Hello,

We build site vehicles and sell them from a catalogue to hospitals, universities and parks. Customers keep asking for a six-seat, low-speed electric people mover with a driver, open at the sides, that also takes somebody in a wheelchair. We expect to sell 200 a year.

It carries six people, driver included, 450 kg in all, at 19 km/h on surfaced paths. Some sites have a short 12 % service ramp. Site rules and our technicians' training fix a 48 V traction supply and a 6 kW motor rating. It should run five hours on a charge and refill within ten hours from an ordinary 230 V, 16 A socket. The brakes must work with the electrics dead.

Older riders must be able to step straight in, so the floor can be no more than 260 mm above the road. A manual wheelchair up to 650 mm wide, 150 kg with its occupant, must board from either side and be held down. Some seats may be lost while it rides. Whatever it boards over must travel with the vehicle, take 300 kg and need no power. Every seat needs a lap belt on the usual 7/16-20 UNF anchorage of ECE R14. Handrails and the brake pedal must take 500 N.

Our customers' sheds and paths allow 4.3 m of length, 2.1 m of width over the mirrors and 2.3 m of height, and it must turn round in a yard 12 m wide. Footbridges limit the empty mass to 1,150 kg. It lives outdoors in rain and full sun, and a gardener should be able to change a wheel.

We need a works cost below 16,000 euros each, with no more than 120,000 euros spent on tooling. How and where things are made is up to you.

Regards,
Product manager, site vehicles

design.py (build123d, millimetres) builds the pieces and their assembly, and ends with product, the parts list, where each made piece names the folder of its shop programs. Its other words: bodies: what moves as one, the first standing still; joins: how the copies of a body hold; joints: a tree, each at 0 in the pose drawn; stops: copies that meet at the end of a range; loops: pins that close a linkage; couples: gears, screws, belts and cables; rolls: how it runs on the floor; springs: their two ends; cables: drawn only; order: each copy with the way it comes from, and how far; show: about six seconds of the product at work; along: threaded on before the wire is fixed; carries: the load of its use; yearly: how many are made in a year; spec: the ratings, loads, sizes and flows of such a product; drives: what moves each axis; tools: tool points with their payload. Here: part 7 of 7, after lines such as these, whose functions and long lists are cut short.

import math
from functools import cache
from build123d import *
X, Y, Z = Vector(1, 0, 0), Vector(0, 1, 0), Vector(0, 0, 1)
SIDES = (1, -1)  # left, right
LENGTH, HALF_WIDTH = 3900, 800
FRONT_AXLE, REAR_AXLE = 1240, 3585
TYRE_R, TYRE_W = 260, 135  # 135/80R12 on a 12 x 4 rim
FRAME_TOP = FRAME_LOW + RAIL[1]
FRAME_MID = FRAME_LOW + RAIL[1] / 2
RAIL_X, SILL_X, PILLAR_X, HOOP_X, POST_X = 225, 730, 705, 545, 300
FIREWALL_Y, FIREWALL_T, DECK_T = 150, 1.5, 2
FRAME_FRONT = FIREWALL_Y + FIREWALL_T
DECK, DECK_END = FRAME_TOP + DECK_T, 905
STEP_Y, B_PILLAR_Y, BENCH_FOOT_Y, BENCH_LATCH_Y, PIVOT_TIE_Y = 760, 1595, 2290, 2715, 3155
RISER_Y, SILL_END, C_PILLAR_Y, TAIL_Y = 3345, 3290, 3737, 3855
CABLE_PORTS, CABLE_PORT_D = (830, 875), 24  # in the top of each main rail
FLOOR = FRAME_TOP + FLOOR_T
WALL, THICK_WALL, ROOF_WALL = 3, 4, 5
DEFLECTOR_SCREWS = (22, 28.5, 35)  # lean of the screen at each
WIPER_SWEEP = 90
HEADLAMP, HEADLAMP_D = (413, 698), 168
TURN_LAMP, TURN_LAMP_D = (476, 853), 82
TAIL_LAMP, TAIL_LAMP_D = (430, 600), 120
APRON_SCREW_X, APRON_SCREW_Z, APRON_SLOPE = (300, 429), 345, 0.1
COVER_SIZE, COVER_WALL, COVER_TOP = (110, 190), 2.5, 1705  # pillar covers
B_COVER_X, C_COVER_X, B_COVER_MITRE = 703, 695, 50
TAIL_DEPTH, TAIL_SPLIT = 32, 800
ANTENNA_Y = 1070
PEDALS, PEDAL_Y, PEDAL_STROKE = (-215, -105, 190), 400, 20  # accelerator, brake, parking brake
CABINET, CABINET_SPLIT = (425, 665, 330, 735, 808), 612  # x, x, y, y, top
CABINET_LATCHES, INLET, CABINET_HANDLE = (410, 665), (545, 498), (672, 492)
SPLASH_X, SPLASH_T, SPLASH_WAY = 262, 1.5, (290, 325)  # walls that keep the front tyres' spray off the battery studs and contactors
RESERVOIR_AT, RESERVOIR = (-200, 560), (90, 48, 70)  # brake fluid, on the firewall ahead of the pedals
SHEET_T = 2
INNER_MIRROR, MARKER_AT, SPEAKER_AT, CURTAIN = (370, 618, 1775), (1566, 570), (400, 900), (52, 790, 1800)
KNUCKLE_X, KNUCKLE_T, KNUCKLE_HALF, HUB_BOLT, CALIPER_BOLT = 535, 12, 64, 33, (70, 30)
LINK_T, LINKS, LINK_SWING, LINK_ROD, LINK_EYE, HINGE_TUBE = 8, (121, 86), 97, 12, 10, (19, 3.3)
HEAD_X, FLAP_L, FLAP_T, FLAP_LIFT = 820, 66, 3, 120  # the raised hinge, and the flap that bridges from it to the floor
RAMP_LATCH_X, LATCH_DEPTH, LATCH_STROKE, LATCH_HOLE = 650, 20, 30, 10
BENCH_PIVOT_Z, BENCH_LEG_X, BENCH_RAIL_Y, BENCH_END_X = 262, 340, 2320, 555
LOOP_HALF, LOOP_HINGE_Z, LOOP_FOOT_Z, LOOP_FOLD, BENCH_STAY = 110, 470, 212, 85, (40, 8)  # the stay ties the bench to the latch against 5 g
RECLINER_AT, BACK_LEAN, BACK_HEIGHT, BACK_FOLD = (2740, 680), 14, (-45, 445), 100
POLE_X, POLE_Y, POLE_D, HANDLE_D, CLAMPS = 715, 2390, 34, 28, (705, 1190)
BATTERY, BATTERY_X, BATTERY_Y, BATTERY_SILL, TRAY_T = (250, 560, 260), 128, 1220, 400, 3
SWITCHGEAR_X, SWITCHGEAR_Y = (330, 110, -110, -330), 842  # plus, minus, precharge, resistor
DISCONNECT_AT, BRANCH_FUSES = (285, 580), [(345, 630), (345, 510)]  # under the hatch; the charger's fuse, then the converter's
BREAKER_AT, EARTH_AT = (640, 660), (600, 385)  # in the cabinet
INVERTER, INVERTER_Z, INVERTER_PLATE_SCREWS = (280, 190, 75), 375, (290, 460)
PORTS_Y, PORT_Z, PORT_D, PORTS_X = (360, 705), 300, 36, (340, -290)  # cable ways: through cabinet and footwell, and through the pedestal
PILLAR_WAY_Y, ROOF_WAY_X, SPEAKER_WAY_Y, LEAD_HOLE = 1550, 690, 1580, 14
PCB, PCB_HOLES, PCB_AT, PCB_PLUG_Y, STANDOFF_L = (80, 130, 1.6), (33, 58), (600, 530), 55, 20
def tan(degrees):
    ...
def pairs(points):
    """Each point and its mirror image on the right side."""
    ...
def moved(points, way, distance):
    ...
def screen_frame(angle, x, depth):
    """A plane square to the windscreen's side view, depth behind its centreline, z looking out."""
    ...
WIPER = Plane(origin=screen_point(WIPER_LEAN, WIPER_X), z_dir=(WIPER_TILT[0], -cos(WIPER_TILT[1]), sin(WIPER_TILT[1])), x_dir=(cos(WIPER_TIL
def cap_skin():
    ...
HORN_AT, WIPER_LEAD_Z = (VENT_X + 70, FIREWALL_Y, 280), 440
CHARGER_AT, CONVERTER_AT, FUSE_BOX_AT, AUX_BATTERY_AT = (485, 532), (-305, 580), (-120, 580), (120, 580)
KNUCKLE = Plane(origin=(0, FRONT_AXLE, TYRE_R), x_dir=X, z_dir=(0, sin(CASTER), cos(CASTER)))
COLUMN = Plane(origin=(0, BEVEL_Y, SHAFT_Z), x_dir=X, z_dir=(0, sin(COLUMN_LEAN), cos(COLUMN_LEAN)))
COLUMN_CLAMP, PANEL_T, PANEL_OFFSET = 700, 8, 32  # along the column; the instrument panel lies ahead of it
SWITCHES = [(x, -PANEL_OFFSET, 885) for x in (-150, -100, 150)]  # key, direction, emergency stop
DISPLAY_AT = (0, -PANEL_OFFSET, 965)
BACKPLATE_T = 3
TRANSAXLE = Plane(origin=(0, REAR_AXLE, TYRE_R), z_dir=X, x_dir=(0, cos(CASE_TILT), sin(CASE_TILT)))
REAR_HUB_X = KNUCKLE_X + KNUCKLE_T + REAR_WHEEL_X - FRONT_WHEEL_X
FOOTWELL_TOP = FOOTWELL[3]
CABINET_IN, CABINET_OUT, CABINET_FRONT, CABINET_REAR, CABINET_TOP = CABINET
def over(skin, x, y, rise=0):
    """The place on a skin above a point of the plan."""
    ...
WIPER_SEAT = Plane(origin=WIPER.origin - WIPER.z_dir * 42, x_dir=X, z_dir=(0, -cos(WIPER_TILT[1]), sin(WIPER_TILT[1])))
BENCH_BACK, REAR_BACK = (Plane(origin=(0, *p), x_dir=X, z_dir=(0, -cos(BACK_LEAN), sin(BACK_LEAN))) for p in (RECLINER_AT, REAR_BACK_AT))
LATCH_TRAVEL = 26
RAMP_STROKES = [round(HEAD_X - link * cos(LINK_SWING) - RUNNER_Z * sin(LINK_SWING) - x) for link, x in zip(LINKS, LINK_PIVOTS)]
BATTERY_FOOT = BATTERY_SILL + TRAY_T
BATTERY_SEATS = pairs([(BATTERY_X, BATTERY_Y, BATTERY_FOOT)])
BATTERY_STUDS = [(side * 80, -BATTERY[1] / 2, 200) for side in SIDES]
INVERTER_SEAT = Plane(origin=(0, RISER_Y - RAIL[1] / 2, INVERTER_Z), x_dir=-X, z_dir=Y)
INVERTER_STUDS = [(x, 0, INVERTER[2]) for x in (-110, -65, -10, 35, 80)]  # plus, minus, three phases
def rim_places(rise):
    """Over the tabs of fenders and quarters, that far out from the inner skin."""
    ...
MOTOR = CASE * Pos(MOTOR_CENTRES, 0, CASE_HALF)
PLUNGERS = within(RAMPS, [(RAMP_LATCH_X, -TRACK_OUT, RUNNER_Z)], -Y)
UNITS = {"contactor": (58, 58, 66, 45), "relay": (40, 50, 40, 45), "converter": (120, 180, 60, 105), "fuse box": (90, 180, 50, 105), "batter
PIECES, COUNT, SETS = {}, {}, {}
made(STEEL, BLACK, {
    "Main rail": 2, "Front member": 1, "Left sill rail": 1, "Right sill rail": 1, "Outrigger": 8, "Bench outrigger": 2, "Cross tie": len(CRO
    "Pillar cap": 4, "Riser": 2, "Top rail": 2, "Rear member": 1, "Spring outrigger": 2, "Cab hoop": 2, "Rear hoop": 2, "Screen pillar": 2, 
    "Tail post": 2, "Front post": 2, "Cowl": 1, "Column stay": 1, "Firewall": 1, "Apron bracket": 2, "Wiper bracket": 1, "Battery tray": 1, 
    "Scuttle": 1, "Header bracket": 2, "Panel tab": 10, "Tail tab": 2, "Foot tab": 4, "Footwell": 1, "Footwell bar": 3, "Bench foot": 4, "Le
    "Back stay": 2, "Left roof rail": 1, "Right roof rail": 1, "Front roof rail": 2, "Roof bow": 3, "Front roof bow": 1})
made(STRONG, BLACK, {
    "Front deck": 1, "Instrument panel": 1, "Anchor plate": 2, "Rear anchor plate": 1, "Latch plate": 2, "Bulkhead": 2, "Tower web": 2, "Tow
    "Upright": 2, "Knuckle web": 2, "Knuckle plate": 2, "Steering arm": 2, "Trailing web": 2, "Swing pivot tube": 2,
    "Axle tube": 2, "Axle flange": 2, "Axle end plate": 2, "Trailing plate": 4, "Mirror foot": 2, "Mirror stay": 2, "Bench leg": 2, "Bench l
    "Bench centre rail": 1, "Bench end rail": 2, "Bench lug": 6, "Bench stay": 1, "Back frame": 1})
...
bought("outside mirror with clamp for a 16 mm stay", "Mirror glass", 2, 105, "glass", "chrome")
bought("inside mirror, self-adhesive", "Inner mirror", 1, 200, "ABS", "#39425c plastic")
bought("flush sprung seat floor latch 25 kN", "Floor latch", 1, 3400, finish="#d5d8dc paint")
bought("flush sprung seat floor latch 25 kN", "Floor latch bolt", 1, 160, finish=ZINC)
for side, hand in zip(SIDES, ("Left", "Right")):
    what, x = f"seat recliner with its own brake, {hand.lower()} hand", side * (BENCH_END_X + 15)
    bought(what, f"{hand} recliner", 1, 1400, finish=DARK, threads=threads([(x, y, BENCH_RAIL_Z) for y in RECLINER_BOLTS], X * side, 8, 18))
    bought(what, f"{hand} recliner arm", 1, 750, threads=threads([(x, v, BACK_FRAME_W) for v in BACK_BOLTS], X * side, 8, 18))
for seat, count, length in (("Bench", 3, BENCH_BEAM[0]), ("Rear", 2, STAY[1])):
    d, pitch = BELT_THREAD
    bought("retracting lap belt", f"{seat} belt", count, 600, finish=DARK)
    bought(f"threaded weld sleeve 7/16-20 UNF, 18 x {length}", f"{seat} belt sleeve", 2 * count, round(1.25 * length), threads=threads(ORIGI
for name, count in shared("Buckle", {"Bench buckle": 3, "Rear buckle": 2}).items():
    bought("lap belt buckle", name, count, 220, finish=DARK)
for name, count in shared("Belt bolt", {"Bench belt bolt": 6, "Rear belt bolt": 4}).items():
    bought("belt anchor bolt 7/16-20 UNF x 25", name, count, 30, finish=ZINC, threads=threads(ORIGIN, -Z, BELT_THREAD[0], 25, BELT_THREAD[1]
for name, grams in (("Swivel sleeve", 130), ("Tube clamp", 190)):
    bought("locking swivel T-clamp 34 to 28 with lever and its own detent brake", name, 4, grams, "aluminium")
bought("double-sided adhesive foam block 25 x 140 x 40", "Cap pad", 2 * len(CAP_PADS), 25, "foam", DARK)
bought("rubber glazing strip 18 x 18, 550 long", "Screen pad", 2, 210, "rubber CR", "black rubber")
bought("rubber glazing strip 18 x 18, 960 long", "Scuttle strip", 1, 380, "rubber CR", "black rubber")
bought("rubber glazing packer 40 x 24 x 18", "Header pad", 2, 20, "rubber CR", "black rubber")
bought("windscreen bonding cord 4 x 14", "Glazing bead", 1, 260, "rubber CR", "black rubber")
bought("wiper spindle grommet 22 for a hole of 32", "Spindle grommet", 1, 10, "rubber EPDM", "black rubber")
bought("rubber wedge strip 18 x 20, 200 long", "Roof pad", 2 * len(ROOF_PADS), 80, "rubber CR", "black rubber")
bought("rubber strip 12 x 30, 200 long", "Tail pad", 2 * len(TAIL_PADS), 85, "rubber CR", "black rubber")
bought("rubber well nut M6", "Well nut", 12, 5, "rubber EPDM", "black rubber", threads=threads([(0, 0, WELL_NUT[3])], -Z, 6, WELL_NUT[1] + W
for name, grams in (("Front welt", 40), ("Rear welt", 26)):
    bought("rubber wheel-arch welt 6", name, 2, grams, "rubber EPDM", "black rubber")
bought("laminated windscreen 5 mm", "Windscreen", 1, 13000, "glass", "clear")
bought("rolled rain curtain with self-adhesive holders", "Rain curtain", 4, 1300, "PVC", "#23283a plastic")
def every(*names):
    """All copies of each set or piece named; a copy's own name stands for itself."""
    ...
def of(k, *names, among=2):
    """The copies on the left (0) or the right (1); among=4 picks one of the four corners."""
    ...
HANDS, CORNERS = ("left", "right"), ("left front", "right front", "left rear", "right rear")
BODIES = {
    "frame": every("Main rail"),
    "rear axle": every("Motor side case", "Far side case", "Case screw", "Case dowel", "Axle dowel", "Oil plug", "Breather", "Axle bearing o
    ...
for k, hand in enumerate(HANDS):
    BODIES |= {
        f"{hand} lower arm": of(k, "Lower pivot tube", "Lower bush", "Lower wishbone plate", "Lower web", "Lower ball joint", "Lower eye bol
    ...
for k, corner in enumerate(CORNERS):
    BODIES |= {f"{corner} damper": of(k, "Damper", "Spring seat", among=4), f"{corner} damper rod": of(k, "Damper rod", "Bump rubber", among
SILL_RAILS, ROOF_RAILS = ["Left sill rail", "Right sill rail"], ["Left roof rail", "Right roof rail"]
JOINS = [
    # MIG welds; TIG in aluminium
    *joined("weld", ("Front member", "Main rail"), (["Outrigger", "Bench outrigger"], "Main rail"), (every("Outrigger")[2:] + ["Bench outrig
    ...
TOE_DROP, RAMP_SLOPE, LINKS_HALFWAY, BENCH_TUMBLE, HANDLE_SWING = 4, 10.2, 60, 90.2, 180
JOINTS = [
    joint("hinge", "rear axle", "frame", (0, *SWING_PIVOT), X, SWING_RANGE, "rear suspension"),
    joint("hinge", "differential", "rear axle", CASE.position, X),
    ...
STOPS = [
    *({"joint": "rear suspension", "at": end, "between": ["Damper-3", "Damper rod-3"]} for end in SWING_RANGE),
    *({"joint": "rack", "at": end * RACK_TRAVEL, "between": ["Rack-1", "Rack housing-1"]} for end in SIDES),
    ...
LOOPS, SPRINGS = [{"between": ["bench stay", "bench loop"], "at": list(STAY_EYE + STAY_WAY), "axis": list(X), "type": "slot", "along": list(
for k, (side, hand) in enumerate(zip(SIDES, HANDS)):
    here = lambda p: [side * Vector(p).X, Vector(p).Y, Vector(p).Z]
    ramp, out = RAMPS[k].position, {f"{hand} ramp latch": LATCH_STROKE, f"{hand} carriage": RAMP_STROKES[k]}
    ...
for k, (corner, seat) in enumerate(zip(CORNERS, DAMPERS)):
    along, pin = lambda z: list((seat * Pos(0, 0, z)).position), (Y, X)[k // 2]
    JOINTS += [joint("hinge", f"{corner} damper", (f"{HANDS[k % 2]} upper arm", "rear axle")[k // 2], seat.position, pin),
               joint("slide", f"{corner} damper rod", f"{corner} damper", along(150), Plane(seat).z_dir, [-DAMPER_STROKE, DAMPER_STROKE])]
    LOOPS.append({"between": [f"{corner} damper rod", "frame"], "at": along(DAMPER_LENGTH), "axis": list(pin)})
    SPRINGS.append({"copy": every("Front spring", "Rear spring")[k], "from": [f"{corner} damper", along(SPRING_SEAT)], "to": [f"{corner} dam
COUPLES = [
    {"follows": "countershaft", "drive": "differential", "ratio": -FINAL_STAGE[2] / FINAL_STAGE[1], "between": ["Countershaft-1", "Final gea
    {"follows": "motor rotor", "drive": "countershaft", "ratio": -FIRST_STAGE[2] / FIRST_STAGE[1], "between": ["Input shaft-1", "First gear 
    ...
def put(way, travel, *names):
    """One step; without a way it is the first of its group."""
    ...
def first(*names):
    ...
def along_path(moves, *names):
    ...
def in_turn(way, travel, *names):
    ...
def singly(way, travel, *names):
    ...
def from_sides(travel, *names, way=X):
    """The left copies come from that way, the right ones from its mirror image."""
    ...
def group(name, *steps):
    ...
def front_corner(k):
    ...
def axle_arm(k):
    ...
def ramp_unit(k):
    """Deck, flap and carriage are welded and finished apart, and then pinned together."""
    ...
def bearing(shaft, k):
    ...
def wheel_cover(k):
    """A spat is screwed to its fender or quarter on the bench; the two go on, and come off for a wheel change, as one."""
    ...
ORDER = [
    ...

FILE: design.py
    group("gear train", first("Countershaft"), *in_turn(-X, 80, "First gear wheel", "Gear spacer"), put(-X, 40, *bearing("Counter", 1)), put(X, 40, *bearing("Counter", 0)),
          put(TRANSAXLE.x_dir, 60, "@input shaft"), put(-TRANSAXLE.x_dir, 80, "@differential")),
    group("motor", first("Motor stator", "Motor rotor"), put(-X, 30, "Input seal")),
    *(axle_arm(k) for k in range(2)),
    group("rear axle", first("Far side case"), put(X, 40, "Case dowel"), put(-X, 30, "Oil plug", "Breather"), put(X, 200, "@gear train"),
          put(X, 150, "Motor side case"), *singly(X, 30, "Case screw"), put(X, 80, "@motor"), put(X, 240, "Motor screw"), *from_sides(30, "Axle dowel"),
          *from_sides(60, "@left axle arm", "@right axle arm"), *singly(X, 40, *of(0, "Axle bolt")), *singly(-X, 40, *of(1, "Axle bolt")), *from_sides(700, "Half shaft"),
          *from_sides(100, "Drum brake"), *from_sides(100, "Hub carrier-3", "Hub carrier-4", "Hub-3", "Hub-4"), *singly(-X, 40, *of(0, "Rear hub bolt")), *singly(X, 40, *of(1, "Rear hub bolt")), *from_sides(50, "Axle nut"), *from_sides(100, "Brake drum"),
          *in_turn(Z, 150, "@damper 3", "@damper 4"), *from_sides(70, *every("Rear damper bolt")[:2]), *from_sides(30, *every("Rear damper nut")[:2], way=-X)),
    group("inverter", first("Inverter"), put(-Y, 30, "Inverter plate"), put(-Y, 30, "Inverter bolt")), put(-Y, 150, "@inverter"), put(-Y, 30, "Plate screw"),
    along_path([-Z * 70, -Y * 40, -Z * 500], "@rear axle"), *from_sides(200, "Swing bolt"), *from_sides(70, *every("Rear damper bolt")[2:]), *from_sides(25, "Swing nut", way=-X),
    *(along_path([-X * side * 25, Y * 700], nut) for side, nut in zip(SIDES, every("Rear damper nut")[2:])),
    # Front suspension and steering
    *front_corner(0), *front_corner(1), put(-Y, 200, "Pivot bolt"), *singly(-Y, 70, "Lower eye bolt"),
    *(along_path([-Y * 150, X * side * 600], bolt) for k, side in enumerate(SIDES) for bolt in of(k, "Upper eye bolt", "Tower bolt")),
    *singly(Y, 30, "Pivot nut", "Lower eye nut", "Upper eye nut", "Tower nut"),
    put(Z, 150, "Bevel box", "Bevel input", "Bevel output"), put(-Z, 100, "Bevel box bolt"), put(Y, 1300, "Steering shaft"), put(Y, 680, "Rack housing", "Rack", "Steering pinion"), *singly(Y, 80, "Rack bolt"),
    *(along_path([-Y * 30, -Z * 400], nut) for nut in every("Rack nut")[:2]), along_path([-Y * 30, X * 60, -Z * 500], "Rack nut-3"),
    *(along_path([-KNUCKLE.z_dir * 30, Y * 150], *of(k, "Tie rod", "Ball stud")) for k in range(2)),
    *(along_path([KNUCKLE.z_dir * 16, Y * 60, X * side * 60], *of(k, "Ball stud nut")) for k, side in enumerate(SIDES)),
    *(put(X * SIDES[k % 2], 300, *of(k, "Rim", "Tyre", among=4)) for k in range(4)), *from_sides(80, "Wheel nut"),
    # Lamps, power units and cab
    *(put(-Y, 60, *of(k, "Headlamp", "Headlamp bezel", "Headlamp lens")) for k in range(2)), *(put(-Y, 60, *of(k, "Turn lamp", "Turn lamp lens")) for k in range(2)), put(-Y, 60, "Horn"),
    *(along_path([Y * 60, Z * 2000], screw) for screw in every("Lamp screw")), put(Y, 60, "Brake reservoir"), along_path([Y * 60, Z * 2000], "Reservoir screw"),
    put(Z, 150, "Service disconnect", "Charger fuse", "Converter fuse", "Contactor", "Precharge relay", "Precharge resistor", "Converter", "Fuse box", "Auxiliary battery"),
    group("cabinet", first("Cabinet base"), put(X, 300, "Cabinet wall"), put(-X, 30, "Vent hood"), put(-Z, 30, "Standoff"), put(X, 10, "Cabinet grommet"), put(Z, 420, "Control board"), put(Z, 420, "Board screw", "Mains breaker"), put(X, 60, "Charging inlet", "Bow handle"),
          put(X, 30, "Inlet screw"), put(-X, 30, "Handle screw")),
    put(Z, 50, "Step mat"), put(Z, 100, "@cabinet"), put(Z, 420, "Earth nut"), along_path([Z * 420, X * 300], "Charger"), *singly(Z, 30, "Unit screw"),
    put(Z, 30, "Lid seal"), group("cabinet lid", first("Cabinet lid"), *from_sides(30, "Cabinet lid side")), along_path([Z * 15, X * 300], "@cabinet lid"),
    put(X, 40, *every("Toggle latch")[:2]), put(-X, 40, *every("Toggle latch")[2:]), put(X, 30, *of(0, "Latch screw", among=4), *of(1, "Latch screw", among=4)),
    put(-X, 30, *of(2, "Latch screw", among=4), *of(3, "Latch screw", among=4)),
    group("footwell", first("Footwell"), put(-Z, 300, "Footwell bar"), put(Z, 20, "Pedal rivet nut"), put(-X, 10, "Footwell grommet")),
    along_path([Z * 175, -X * 1300], "@footwell"), put(Z, 30, "Footwell screw"), along_path([Z * 30, -X * 1300], "Hatch"), put(Z, 30, "Hatch screw"),
    *(put(Z, 130, f"{name} base", name) for name in ("Accelerator", "Brake pedal", "Parking pedal")), put(Z, 30, "Pedal screw"),
    group("pedestal", first("Pedestal cover"), *from_sides(100, "Fender filler")), along_path([Z * 600, Y * 1100], "@pedestal"), put(Z, 10, "Pedestal grommet"),
    *(group(f"{hand} console", first(f"{hand.capitalize()} console"), put(Z, 250, *of(k, "Console side", "Outer console side"))) for k, hand in enumerate(HANDS)), *in_turn(Z, 50, "@left console", "@right console", "Driver seat"),
    put(Z, 280, "Pedestal screw"), put(-Z, 60, "Seat bolt"),
    put(Y, 800, "Traction battery"), *(along_path([-Z * 30, -X * SIDES[k % 2] * 100, -Z * 400], bolt) for k, bolt in enumerate(every("Battery bolt"))),
    put(Y, 100, "Partition"), put(Y, 30, "Partition screw"), put(-Y, 10, "Partition grommet"),
    put(COLUMN.y_dir, 80, "Key switch", "Direction switch", "Emergency stop"), put(-COLUMN.y_dir, 55, "Panel nut"),
    put(COLUMN.z_dir, 800, "Column jacket", "Column shaft"), *singly(COLUMN.y_dir, 30, "Column bolt"), *in_turn(COLUMN.z_dir, 80, "Steering wheel", "Steering wheel nut"),
    put(-COLUMN.y_dir, 55, "Display"), *singly(COLUMN.y_dir, 30, "Display screw"), along_path([Y * 15, Z * 470], "Dash"),
    along_path([-Y * 10, Z * 500], "Wiper bracket"), put(-Y, 30, "Wiper bracket screw"),
    # Floor, ramps and seats
    put(X, 1600, "Rear floor"), put(Z, 50, "Front floor"), group("rear cover", first("Rear cover"), put(Z, 50, "Quarter trim"), *from_sides(100, "Quarter filler")), along_path([Z * 8, -Y * 600], "@rear cover"), put(Y, 50, "Loudspeaker"),
    put(-Y, 30, "Rear hatch"), put(-Y, 30, "Rear hatch screw"),
    put(Z, 80, "Floor rail", "Edge strip", "Wheelchair belt", "Floor latch", "Floor latch bolt", "Bench foot", *every("Pole socket")[:2]),
    put(Z, 60, "Floor rail screw", "Edge screw", "Anchor screw", "Floor latch screw", "Foot bolt", "Pole foot screw"), put(Z, 80, "Front mat", "Rear mat"),
    put(-Z, 80, "Front track", "Rear track"), put(-Z, 80, "Track screw"), put(X, 1600, "Slide tape"), *ramp_unit(0), *ramp_unit(1), *from_sides(1700, "@left ramp", "@right ramp"),
    *(put(-Y * side, 70, *of(k, "Stop screw")) for k, side in enumerate(SIDES)), *(put(-Y * side, 70, *of(k, "Ramp latch", "Ramp latch pin")) for k, side in enumerate(SIDES)),
    *(group(f"{hand} arm hoop", first(*of(k, "Arm hoop base")), put(Z, 50, *of(k, "Arm hoop"))) for k, hand in enumerate(HANDS)), *in_turn(Z, 200, "@left arm hoop", "@right arm hoop"),
    put(Z, 100, "Back stay", "Rear belt", "Rear buckle"), *singly(Z, 30, "Arm hoop screw", "Stay bolt", "Rear belt bolt"),
    *in_turn(REAR_BACK.z_dir, 100, "Rear back board", "Rear back"), put(REAR_BACK.z_dir, 60, "Orange rear pad", "Yellow rear pad"), put(-Y, 400, "Rear cushion"),
    group("back frame", first("Back frame"), *from_sides(40, "Back sleeve")),
    group("bench loop", first("Bench loop"), first("Bench stay") | {"along": "Bench loop-1"}, put(Z, 30, *every("Leg eye")[2:])),
    group("bench", first("Bench front rail", "Bench rear rail"), put(Z, 50, "Bench end rail", "Bench centre rail"), *from_sides(40, "Bench sleeve"), put(-Z, 50, "Bench leg", "Bench lug"), put(-Z, 50, *every("Leg eye")[:2]),
          put(Y, 50, "Bench belt sleeve"), put(-Z, 60, "@bench loop"), *from_sides(80, "Loop bolt"), put(X, 50, "Bench stay bolt"), *from_sides(30, *every("Loop nut")[:2], way=-X), put(-X, 30, every("Loop nut")[2]),
          put(Y, 50, "Bench belt", "Bench buckle"), put(Y, 80, "Bench belt bolt"), *in_turn(Z, 50, "Bench pan", "Bench cushion"), put(X, 80, "Left recliner", "Left recliner arm"), put(-X, 80, "Right recliner", "Right recliner arm"),
          *from_sides(60, "Recliner bolt", way=-X), put(-BENCH_BACK.z_dir, 150, "@back frame"), *from_sides(60, "Back bolt", way=-X), *in_turn(BENCH_BACK.y_dir, 600, "Bench back board", "Bench back"),
          put(BENCH_BACK.z_dir, 60, "Orange bench pad", "Yellow bench pad", "Teal bench pad")),
    put(Z, 100, "@bench") | {"aside": {"Floor latch bolt-1": list(Y * LATCH_TRAVEL)}}, *from_sides(80, "Bench pivot bolt"),
    *(along_path([-X * side * 30, -Y * 150, X * side * 900], *of(k, "Bench pivot nut")) for k, side in enumerate(SIDES)),
    *(group(f"{hand} pole", first(*of(k, "Loop handle")), *(put(-Y, 60, *unit) for unit in zip(of(k, "Swivel sleeve"), of(k, "Tube clamp"))), put(Z, 1200, *of(k, "Pole")), put(X, 60, *of(k, "Swivel pin")))
      for k, hand in enumerate(HANDS)), *in_turn(Z, 60, "@left pole", "@right pole"),
    # Outer panels and roof
    put(Z, 1700, "Middle pillar cover", "Rear pillar cover"), put(Z, 150, "Pillar head"),
    *from_sides(10, "Pillar grommet", way=-X), *(step for k in range(4) for step in wheel_cover(k)), *from_sides(60, "Sill", "Side marker"), put(-Z, 60, "Fender foot screw"),
    *(put(Plane(seat).z_dir, 30, screw) for seat, screw in zip(rim_places(0), every("Panel screw"))),
    put(-Y, 200, "Side screen"), put(-Z, 60, "Side screen spacer"), *from_sides(20, "Side screen washer"), *from_sides(60, "Side screen screw"), *from_sides(20, "Side screen nut", way=-X),
    put(Z, 40, "Console lid"), put(-Y, 60, "Rain curtain"),
    put(Y, 40, "Tail pad"), put(Y, 60, "Lower tail panel", "Upper tail panel"), put(Y, 50, "Tail lamp"), put(-Z, 100, "Front lip"), put(-Y, 200, "Apron", "Nose"), put(-Y, 30, "Tow cap"), *from_sides(30, "Apron screw", way=Vector(APRON_SLOPE, -1, 0)),
    group("roof frame", first(*ROOF_RAILS), put(Z, 60, "Roof bow"), put(Z, 60, "Front roof rail"), put(Z, 60, "Front roof bow"), put(-Z, 30, "Roof rivet nut"),
          put(-Z, 30, "Front liner", "Middle liner", "Rear liner"), put(Z, 10, "Liner grommet"), put(-Z, 50, *every("Pole socket")[2:]), put(-Z, 60, "Pole head screw")),
    put(Z, 100, "@roof frame"), put(Z, 70, "Roof bolt", "Front roof bolt"), *in_turn(Z, 250, "Roof pad", "Roof", "Cap pad"), put(-Y, 60, "Inner mirror"),
    *from_sides(300, "Left deflector", "Right deflector"),
    *(put(-screen_frame(angle, 0, 0).z_dir, 30, *every("Deflector screw")[2 * k:2 * k + 2]) for k, angle in enumerate(DEFLECTOR_SCREWS)),
    *(group(f"{hand} mirror", first(*of(k, "Mirror foot")), put(Y, 40, *of(k, "Mirror stay")), put(Z, 250, *of(k, "Mirror", "Mirror glass")), put(Y, 30, *of(k, "Mirror set screw"))) for k, hand in enumerate(HANDS)),
    *(along_path([Y * 60, X * side * 400], f"@{hand} mirror") for side, hand in zip(SIDES, HANDS)), *(along_path([Y * 60, X * SIDES[k % 2] * 400], screw) for k, screw in enumerate(every("Mirror screw"))),
    put(WIPER.z_dir, 150, "Screen pad", "Scuttle strip", "Header pad"), *in_turn(WIPER.z_dir, 150, "Screen surround", "Glazing bead", "Windscreen", "Spindle grommet"),
    along_path([-WIPER.z_dir * 90, WIPER_SEAT.y_dir * 320, Y * 700], "Wiper motor", "Wiper spindle"), along_path([-WIPER_SEAT.z_dir * 70, WIPER_SEAT.y_dir * 250, Y * 700], "Wiper screw"),
    *in_turn(Z, 150, "Roof cap", "Antenna"), put(WIPER.z_dir, 60, "Wiper arm", "Wiper blade"), put(WIPER.z_dir, 30, "Wiper nut"),
]


# ---------------------------------------------------------------- Cables
def lead(d, finish, *points):
    """A cable clipped along straight runs on the frame, with rounded corners; the last few points may be (body, point), and the span to them hangs free."""
    bodies, course = zip(*(p if isinstance(p, tuple) and isinstance(p[0], str) else ("frame", p) for p in points))
    course = [Vector(p) for p in course]
    legs = [b - a for a, b in zip(course, course[1:])]
    through = [(bodies[0], course[0], legs[0])]
    for k, (a, b) in enumerate(zip(legs, legs[1:]), 1):
        m, n = a.normalized(), b.normalized()
        cut = min(0.48 * a.length, 0.48 * b.length, 4 * d * max(1, tan(m.get_angle(n) / 2)))
        if len({*bodies[k - 1:k + 2]}) > 1:
            through.append((bodies[k], course[k], m + n))
        else:
            through += [(bodies[k], course[k] - m * cut, m), (bodies[k], course[k] + n * cut, n)]
    through.append((bodies[-1], course[-1], legs[-1]))
    return {"d": d, "finish": finish, "through": [[body, list(p), list(way.normalized())] for body, p, way in through]}


def terminal(x, y, unit, end, foot=DECK):
    _, length, height, _ = UNITS[unit]
    return Vector(x, y + end * length / 4, foot + height + 14)


def up(point, rise=40):
    return [point, point + Z * rise]


def link(d, finish, start, end, *between, rise=40):
    """From one upright terminal to another."""
    return lead(d, finish, *up(start, rise), *between, *up(end, rise)[::-1])


def in_rail(side, port, dx, dz):
    """Down through the deck and along the inside of a main rail, to its open rear end."""
    x, y, z = side * RAIL_X, CABLE_PORTS[port], FRAME_MID + dz
    return [(x, y, DECK + 110), (x, y, z), (x + dx, y + 120, z), (x + dx, RISER_Y + 75, z)]


def phase_lead(stud, arch, gland):
    """A free loop from the inverter over the gear case to the front of the motor's terminal box, which stays under the top rail at full bump."""
    knee = stud + (Y + Z) * PHASE_BEND
    through = [("frame", stud, Y), ("frame", knee, Z), ("frame", knee + (X + Z) * arch, X), (*on_axle(gland), TRANSAXLE.x_dir)]
    return {"d": TRACTION_D, "finish": POWER, "through": [[body, list(p), list(way)] for body, p, way in through]}


POWER, HARNESS, EARTH, HOSE = "#e2661c rubber", "black rubber", "#8fb52a rubber", "stainless steel"
TRACTION_D, PHASE_BEND = 14, 56  # 50 mm2
HOSE_BOW = [(305, 1050, 415), (370, 1120, 340)]  # the slack that a front brake hose needs at full lock and droop
PLUS, MINUS = ([Vector(seat) + Vector(stud) - Y * 16 for seat in BATTERY_SEATS] for stud in BATTERY_STUDS)
SWITCHGEAR = [(x, SWITCHGEAR_Y) for x in SWITCHGEAR_X]
DISCONNECT, PLUS_GATE, MINUS_GATE = ([terminal(*p, "contactor", end) for end in SIDES] for p in (DISCONNECT_AT, *SWITCHGEAR[:2]))
PRECHARGE, RESISTOR, CHARGER_FUSE, CONVERTER_FUSE = ([terminal(*p, "relay", end) for end in SIDES] for p in (*SWITCHGEAR[2:], *BRANCH_FUSES))
CONVERTER, FUSES, AUXILIARY = ([terminal(*p, unit, end) for end in SIDES] for p, unit in ((CONVERTER_AT, "converter"), (FUSE_BOX_AT, "fuse box"), (AUX_BATTERY_AT, "battery")))
CHARGER, BREAKER = ([terminal(*p, unit, end, DECK + SHEET_T) for end in SIDES] for p, unit in ((CHARGER_AT, "charger"), (BREAKER_AT, "relay")))
RESERVOIR_FOOT = Vector(RESERVOIR_AT[0], FRAME_FRONT + RESERVOIR[1] / 2, RESERVOIR_AT[1])
EARTH_STUD, INLET_BACK = Vector(*EARTH_AT, FRAME_TOP + 16), Vector(CABINET_OUT - 35, *INLET)
INVERTER_ENDS = [INVERTER_SEAT.from_local_coords(Vector(p) + Z * 14) for p in INVERTER_STUDS]
INVERTER_PLUG = INVERTER_SEAT.from_local_coords((88, 58, INVERTER[2] + 14))
BOARD_PLUGS = [Vector(PCB_AT[0], PCB_AT[1] - end * PCB_PLUG_Y, DECK + STANDOFF_L + PCB[2]) for end in SIDES]
BOARD_FORWARD = [*up(BOARD_PLUGS[0], PORT_Z - BOARD_PLUGS[0].Z), (PCB_AT[0], PORTS_Y[0], PORT_Z), (340, PORTS_Y[0], PORT_Z), (340, 240, PORT_Z)]
BOARD_REARWARD = [*up(BOARD_PLUGS[1], PORT_Z - BOARD_PLUGS[1].Z), (PCB_AT[0], PORTS_Y[1], PORT_Z), (PORTS_X[0], PORTS_Y[1], PORT_Z), (PORTS_X[0], 780, PORT_Z)]
FUSES_FORWARD = [*up(FUSES[1]), (-62, 420, 332), (-62, 178, 332)]
FROM_CHARGER = [*up(CHARGER[0], 60), (560, PORTS_Y[1], 480), (560, PORTS_Y[1], PORT_Z), BOARD_REARWARD[3]]
RIGHT_PORT = [(PORTS_X[1], 700, PORT_Z + 10), (PORTS_X[1], 780, PORT_Z + 10)]
FUSES_REARWARD = [*up(FUSES[0]), *RIGHT_PORT]
TO_THE_PILLARS = [*FUSES_REARWARD, (-470, 790, 600), (-470, 900, 720), (-470, PILLAR_WAY_Y, 720)]
into_cover = lambda side: [(side * 520, PILLAR_WAY_Y, 650), (side * 520, PILLAR_WAY_Y, MARKER_AT[1])]
on_latch = lambda k, x, y: PLUNGERS[k].position - Vector(x, y) * SIDES[k]
on_axle = lambda local: ("rear axle", (MOTOR * Pos(*local)).position)
on_panel = lambda x, y, z: COLUMN.from_local_coords((x, y, z))

# Rails and what they feed:
#   48 V, 200 A: two battery modules in parallel, service disconnect with its 200 A fuse, plus and minus contactors, 50 mm2 in the left rail, inverter. Laden on 15 % it draws 165 A, and the inverter
#   holds the battery current to 200 A; the 400 A peak flows only in the three short phase leads to the motor. Rubber boots cover all studs; they are left out
#   48 V, 30 A: the charger, through its 40 A fuse. 48 V, 10 A: the converter and the precharge relay with its resistor, through a 15 A fuse. Both return to the batteries' side of the minus contactor.
#   230 V, 7 A (15 A at 100 V): inlet, breaker, charger. The inlet's earth goes to a stud of its own in the frame, and from there to charger and cabinet lid.
#   12 V, 33 A: converter and auxiliary battery to the fuse box, which feeds control board, lamps, horn, wiper motor, display, receiver and loudspeakers. The tail lamps' leads have four cores (tail, stop,
#   turn, return), the headlamps' and the horn's three. The stalk switch works the box's relays, and so do the second poles of the brake switch (stop lamps) and of the direction switch (reversing alarm).
#   12 V, 1.2 A: key switch and emergency stop in series feed the control board's three coil drivers, so either one drops the contactors.
#   5 V, 0.1 A: the board's regulator feeds its controller and both accelerator channels; pedal, direction and ramp latch switches pull its inputs down.
#   Motor encoder and winding sensor go to the inverter. Over a serial pair the board commands the inverter and reads batteries and charger; it allows no drive on mains or with a ramp unlatched.
#   The same pair runs on from the board's front plug to the display, which shows speed, charge and faults. The brake fluid's level switch lights its warning through the fuse box.
#   The brakes need no power: feed hoses from the reservoir, braided hoses from the tandem master cylinder, and two parking cables. Their bores and the cables' clips are left out
CABLES = [
    *(lead(TRACTION_D, POWER, b, b - Y * 85, a - Y * 85, a) for a, b in (PLUS, MINUS)),
    lead(TRACTION_D, POWER, PLUS[0], PLUS[0] - Y * 90, (260, 810, 400), *up(DISCONNECT[0], 92)[::-1]), link(TRACTION_D, POWER, DISCONNECT[1], PLUS_GATE[1], (345, 680, 418), rise=110),
    lead(TRACTION_D, POWER, MINUS[0], MINUS[0] - Y * 90, *up(MINUS_GATE[1], 110)[::-1]),
    lead(TRACTION_D, POWER, *up(PLUS_GATE[0], 90), (RAIL_X, CABLE_PORTS[0], 400), *in_rail(1, 0, 9, -14)[1:], (160, 3470, 260), INVERTER_ENDS[0] + Y * 75, INVERTER_ENDS[0]),
    lead(TRACTION_D, POWER, *up(MINUS_GATE[0], 90), (RAIL_X, CABLE_PORTS[1], 400), *in_rail(1, 1, -9, -2)[1:], (120, 3460, 260), INVERTER_ENDS[1] + Y * 75, INVERTER_ENDS[1]),
    *(phase_lead(stud, PHASE_BEND + 16 * k, (-75, 84, 130 + 22 * k)) for k, stud in enumerate(INVERTER_ENDS[2:])),
    lead(6, HARNESS, INVERTER_PLUG, INVERTER_PLUG + Y * 40, (0, 3520, 560), (140, 3640, 550), on_axle((-62, 130, 118)), on_axle((-62, 98, 118))),
    link(4, POWER, CONVERTER_FUSE[1], PRECHARGE[0], (215, 495, 350), (215, 780, 350), (-40, 790, 350)), link(4, POWER, PRECHARGE[1], RESISTOR[1]), link(4, POWER, RESISTOR[0], PLUS_GATE[0], (-110, 900, 400), (110, 900, 410)),
    link(9, POWER, DISCONNECT[1], CHARGER_FUSE[1], rise=70), link(9, POWER, DISCONNECT[1], CONVERTER_FUSE[0], rise=70),
    lead(9, POWER, *FROM_CHARGER, (290, 690, 340), *up(CHARGER_FUSE[0], 73)[::-1]), lead(9, POWER, *FROM_CHARGER, (250, 770, 380), *up(MINUS_GATE[1], 72)[::-1]),
    lead(9, POWER, INLET_BACK, INLET_BACK - X * 60, (570, 600, 400), *up(BREAKER[1], 70)[::-1]), lead(9, POWER, *up(BREAKER[0], 140), (560, 640, 500), *up(CHARGER[1], 74)[::-1]),
    lead(4, EARTH, INLET_BACK, INLET_BACK - X * 30, *up(EARTH_STUD, 150)[::-1]), lead(4, EARTH, *up(EARTH_STUD, 220), *up(CHARGER[1])[::-1]),
    lead(4, EARTH, *up(EARTH_STUD, 260), (560, 430, 600), (600, CABINET_LATCHES[0], CABINET_SPLIT + 20), (CABINET_OUT - 11, CABINET_LATCHES[0], CABINET_SPLIT + 20)),
    lead(4, HARNESS, *BOARD_REARWARD[:2], (CHARGER_AT[0] + UNITS["charger"][0] / 2, BOARD_PLUGS[1].Y, PORT_Z)),
    link(7, POWER, CONVERTER_FUSE[1], CONVERTER[0], (300, 440, 345), (-240, 440, 345), (-260, 600, 357), rise=55), link(7, POWER, MINUS_GATE[1], CONVERTER[0], (-200, 785, 380), *RIGHT_PORT[::-1], rise=55),
    link(7, HARNESS, CONVERTER[1], FUSES[1], rise=55), *(link(7, HARNESS, post, way, (way.X, way.Y, post.Z + 45), rise=45) for post, way in zip(AUXILIARY, FUSES)),
    lead(6, HARNESS, *BOARD_REARWARD[:4], (60, PORTS_Y[1], 340), *up(FUSES[0], 48)[::-1]),
    lead(8, HARNESS, *BOARD_REARWARD, (200, 785, 380), (-RAIL_X, CABLE_PORTS[0], 400), *in_rail(-1, 0, 9, -14)[1:], (-150, 3450, 300), INVERTER_PLUG + Y * 55, INVERTER_PLUG),
    *(lead(5, HARNESS, *BOARD_REARWARD, (x + 65, 785, z), (x + 65, SWITCHGEAR_Y, DECK + 25), (x + w / 2, SWITCHGEAR_Y, DECK + 25)) for x, w, z in zip(SWITCHGEAR_X, (58, 58, 40), (270, 270, 325))),
    lead(5, HARNESS, *(Vector(x, BATTERY_Y - BATTERY[1] / 2 - out, BATTERY_FOOT + 200) for x, out in ((-BATTERY_X, 12), (-BATTERY_X, 110), (BATTERY_X, 110), (BATTERY_X, 12)))),
    lead(5, HARNESS, *BOARD_REARWARD, (BATTERY_X, 800, 540), (BATTERY_X, 860, BATTERY_FOOT + 200), (BATTERY_X, BATTERY_Y - BATTERY[1] / 2 - 12, BATTERY_FOOT + 200)),
    *(lead(5, HARNESS, *BOARD_FORWARD, (x, 240, 330), (x, PEDAL_Y - 70, 330), (x, PEDAL_Y - 70, FOOTWELL_TOP - 110)) for x in PEDALS),
    *(lead(5, HARNESS, *BOARD_FORWARD, (100, 178, 330), (100, 178, 890), (x, 420, 890), (x, 590, 890), on_panel(x, y - 85, z - 30), on_panel(x, y - 80, z), on_panel(x, y - 45, z)) for x, y, z in SWITCHES),
    lead(6, HARNESS, *FUSES_FORWARD, (-62, 178, 800), (-62, 520, 800), on_panel(-62, 0, COLUMN_CLAMP - 60), on_panel(-22, 0, COLUMN_CLAMP - 60)),
    lead(5, HARNESS, *FUSES_FORWARD, (-62, 178, 890), (-80, 575, 890), on_panel(-60, -70, 860), on_panel(-60, -70, DISPLAY_AT[2] - 28)),
    lead(5, HARNESS, *BOARD_FORWARD, (100, 178, 330), (100, 178, 890), (80, 575, 890), on_panel(60, -70, 860), on_panel(60, -70, DISPLAY_AT[2] - 28)),
    lead(5, HARNESS, *FUSES_FORWARD[:3], (-62, PEDAL_Y - 70, 332), (-62, PEDAL_Y - 70, 390), (PEDALS[1] + 19, PEDAL_Y - 70, 390)),
    *(lead(5, HARNESS, *FUSES_FORWARD, (-62, 178, 890), (x, 420, 890), (x, 590, 890), on_panel(x, y - 85, z - 30), on_panel(x, y - 80, z), on_panel(x, y - 45, z)) for x, y, z in SWITCHES[1:2]),
    lead(4, HARNESS, *FUSES_FORWARD, (-62, 178, 690), *up(RESERVOIR_FOOT + Z * (RESERVOIR[2] + 18), 42)[::-1]),
    *(lead(9, HARNESS, spout, Vector(spout.X, spout.Y, z), (PEDALS[1], 240, z), (PEDALS[1], PEDAL_Y - 89, z)) for spout, z in zip(moved([RESERVOIR_FOOT + X * side * 20 for side in SIDES], -Z, 14), (425, 395))),
    *(lead(5, HARNESS, *FUSES_FORWARD, (-62, 178, 560), (-62, 215, z), (x, 215, z), (x, FIREWALL_Y, z)) for x, z in pairs([HEADLAMP, TURN_LAMP])),
    lead(4, HARNESS, *FUSES_FORWARD[:3], (-62, 250, 332), Vector(HORN_AT) + Vector(25, 60, 0), Vector(HORN_AT) + Vector(25, -10, 0)),
    lead(6, HARNESS, *FUSES_FORWARD, (0, 190, 390), (0, 190, WIPER_LEAD_Z), (0, 115, WIPER_LEAD_Z), (255, 140, 940), (255, 142, 1040), *(WIPER_SEAT.from_local_coords((70, v, -30)) for v in (-70, -18))),
    *(lead(6, HARNESS, *FUSES_REARWARD, *in_rail(-1, 1, -9, side * 6), (-234, 3410, 500), (side * 290, 3410, 505), (side * 290, 3790, 528), (x, 3790, z), (x, TAIL_Y + TAIL_DEPTH - 22, z))
      for side, (x, z) in zip(SIDES, pairs([TAIL_LAMP]))),
    lead(5, HARNESS, *TO_THE_PILLARS, *into_cover(-1), *((-ROOF_WAY_X, PILLAR_WAY_Y, z) for z in (MARKER_AT[1], 1875)), (0, ANTENNA_Y, 1875), over(cap_skin(), 0, ANTENNA_Y, WALL).position),
    *(lead(4, HARNESS, *TO_THE_PILLARS, (x, SPEAKER_WAY_Y, 720), (x, SPEAKER_WAY_Y, z), (x, B_PILLAR_Y + 17, z)) for x, z in pairs([SPEAKER_AT])),
    *(lead(4, HARNESS, *TO_THE_PILLARS, *into_cover(side), (side * (B_COVER_X + COVER_SIZE[0] / 2), PILLAR_WAY_Y, MARKER_AT[1])) for side in SIDES),
    lead(4, HARNESS, *BOARD_REARWARD, (180, 790, 270), (180, 935, 250), (180, 935, 150), (RAIL_X, 990, 150), (RAIL_X, 2150, 150), on_latch(0, 50, 25), on_latch(0, 8, 25)),
    lead(4, HARNESS, *BOARD_REARWARD, (200, 785, 380), *in_rail(-1, 1, 0, 16), (-RAIL_X, RISER_Y + 75, 148), (-RAIL_X, 3265, 148), on_latch(1, 50, 25), on_latch(1, 8, 25)),
    *(lead(6.5, HOSE, (PEDALS[1], PEDAL_Y - 51, 390), (PEDALS[1], 420, 390), (-210, 450, 390), (-210, 670, 330), *RIGHT_PORT, (side * 275, 790, 350),
           *((side * SPLASH_WAY[0], DECK_END + end * 45, SPLASH_WAY[1]) for end in (-1, 1)), *((side * x, y, z) for x, y, z in HOSE_BOW),
           *((f"{hand} knuckle", (side * x, FRONT_AXLE - 105, TYRE_R + 10)) for x in (470, KNUCKLE_X + KNUCKLE_T))) for side, hand in zip(SIDES, HANDS)),
    *(lead(d, finish, (x, PEDAL_Y - 51, 390), (x, 430, 400), (-210, 450, 400), (-210, 670, 330), *RIGHT_PORT, *in_rail(-1, port, dx, dz + side * 4), (side * 150, 3440, 250),
           *(("rear axle", (side * reach, REAR_AXLE - ahead, TYRE_R + 66)) for reach in (300, 450, REAR_HUB_X - BACKPLATE_T)))
      for d, finish, x, port, dx, dz, ahead in ((6.5, HOSE, PEDALS[1], 0, -10, -18, 0), (6, HARNESS, PEDALS[2], 1, 10, 6, 35)) for side in SIDES),
]

product = {
    "name": "Six-seat low-speed electric people mover",
    "yearly": 200,
    "pieces": PIECES,
    "bodies": BODIES,
    "joins": JOINS,
    "joints": JOINTS,
    "stops": STOPS,
    "loops": LOOPS,
    "couples": COUPLES,
    "springs": SPRINGS,
    "rolls": {"along": list(-Y), "wheels": [[f"{corner} wheel", tyre] for corner, tyre in zip(CORNERS, every("Tyre"))], "driven_by": "left rear wheel"},
    "drives": [{"joint": "differential", "by": ["Motor stator-1", "Motor rotor-1"], "rated": 280, "peak": 630, "speed": 1160, "brake": False},
               {"joint": "wiper", "by": ["Wiper motor-1", "Wiper spindle-1"], "rated": 6, "peak": 25, "speed": 135, "brake": False}],
    "tools": [{"on": "Front floor-1", "at": [0, BENCH_RAIL_Y, FLOOR], "payload_kg": 450}],
    "cables": CABLES,
    "order": ORDER,
    "show": [{"move": {"steering wheel": 400, "left suspension": 1.3, "wiper": WIPER_SWEEP}, "seconds": 0.8},
             {"move": {"steering wheel": 0, "left suspension": 0, "wiper": 0, "differential": 240}, "seconds": 1.4},
             {"move": {"bench back": BACK_FOLD, "bench latch": LATCH_TRAVEL, "left ramp latch": LATCH_STROKE, "left handle": HANDLE_SWING}, "seconds": 1},
             {"move": {"bench": BENCH_TUMBLE, "left carriage": RAMP_STROKES[0]}, "seconds": 1.4},
             {"move": {"bench": BENCH_TUMBLE, "bench loop": LOOP_FOLD, "left links": LINKS_HALFWAY, "left ramp": LINKS_HALFWAY + TOE_DROP, "left flap": FLAP_LIFT}, "seconds": 0.8},
             {"move": {"left links": LINK_SWING, "left ramp": LINK_SWING + RAMP_SLOPE}, "seconds": 0.5},
             {"move": {"left flap": LINK_SWING + 1}, "seconds": 0.3}],
    "carries": [{"on": ["Driver seat-1"], "newtons": 750}, {"on": ["Bench cushion-1"], "newtons": 2250}, {"on": ["Rear cushion-1"], "newtons": 1500}],
    "spec": {"size": [None, LENGTH, None], "grams": 1000000, "volts": 48, "watts": 6000, "run_hours": 5,
             "loads": [{"joint": "brake pedal", "newtons": 500}, {"on": "Pole-1", "newtons": 500, "way": list(X), "at": [POLE_X, POLE_Y, CLAMPS[1]]}]},
}
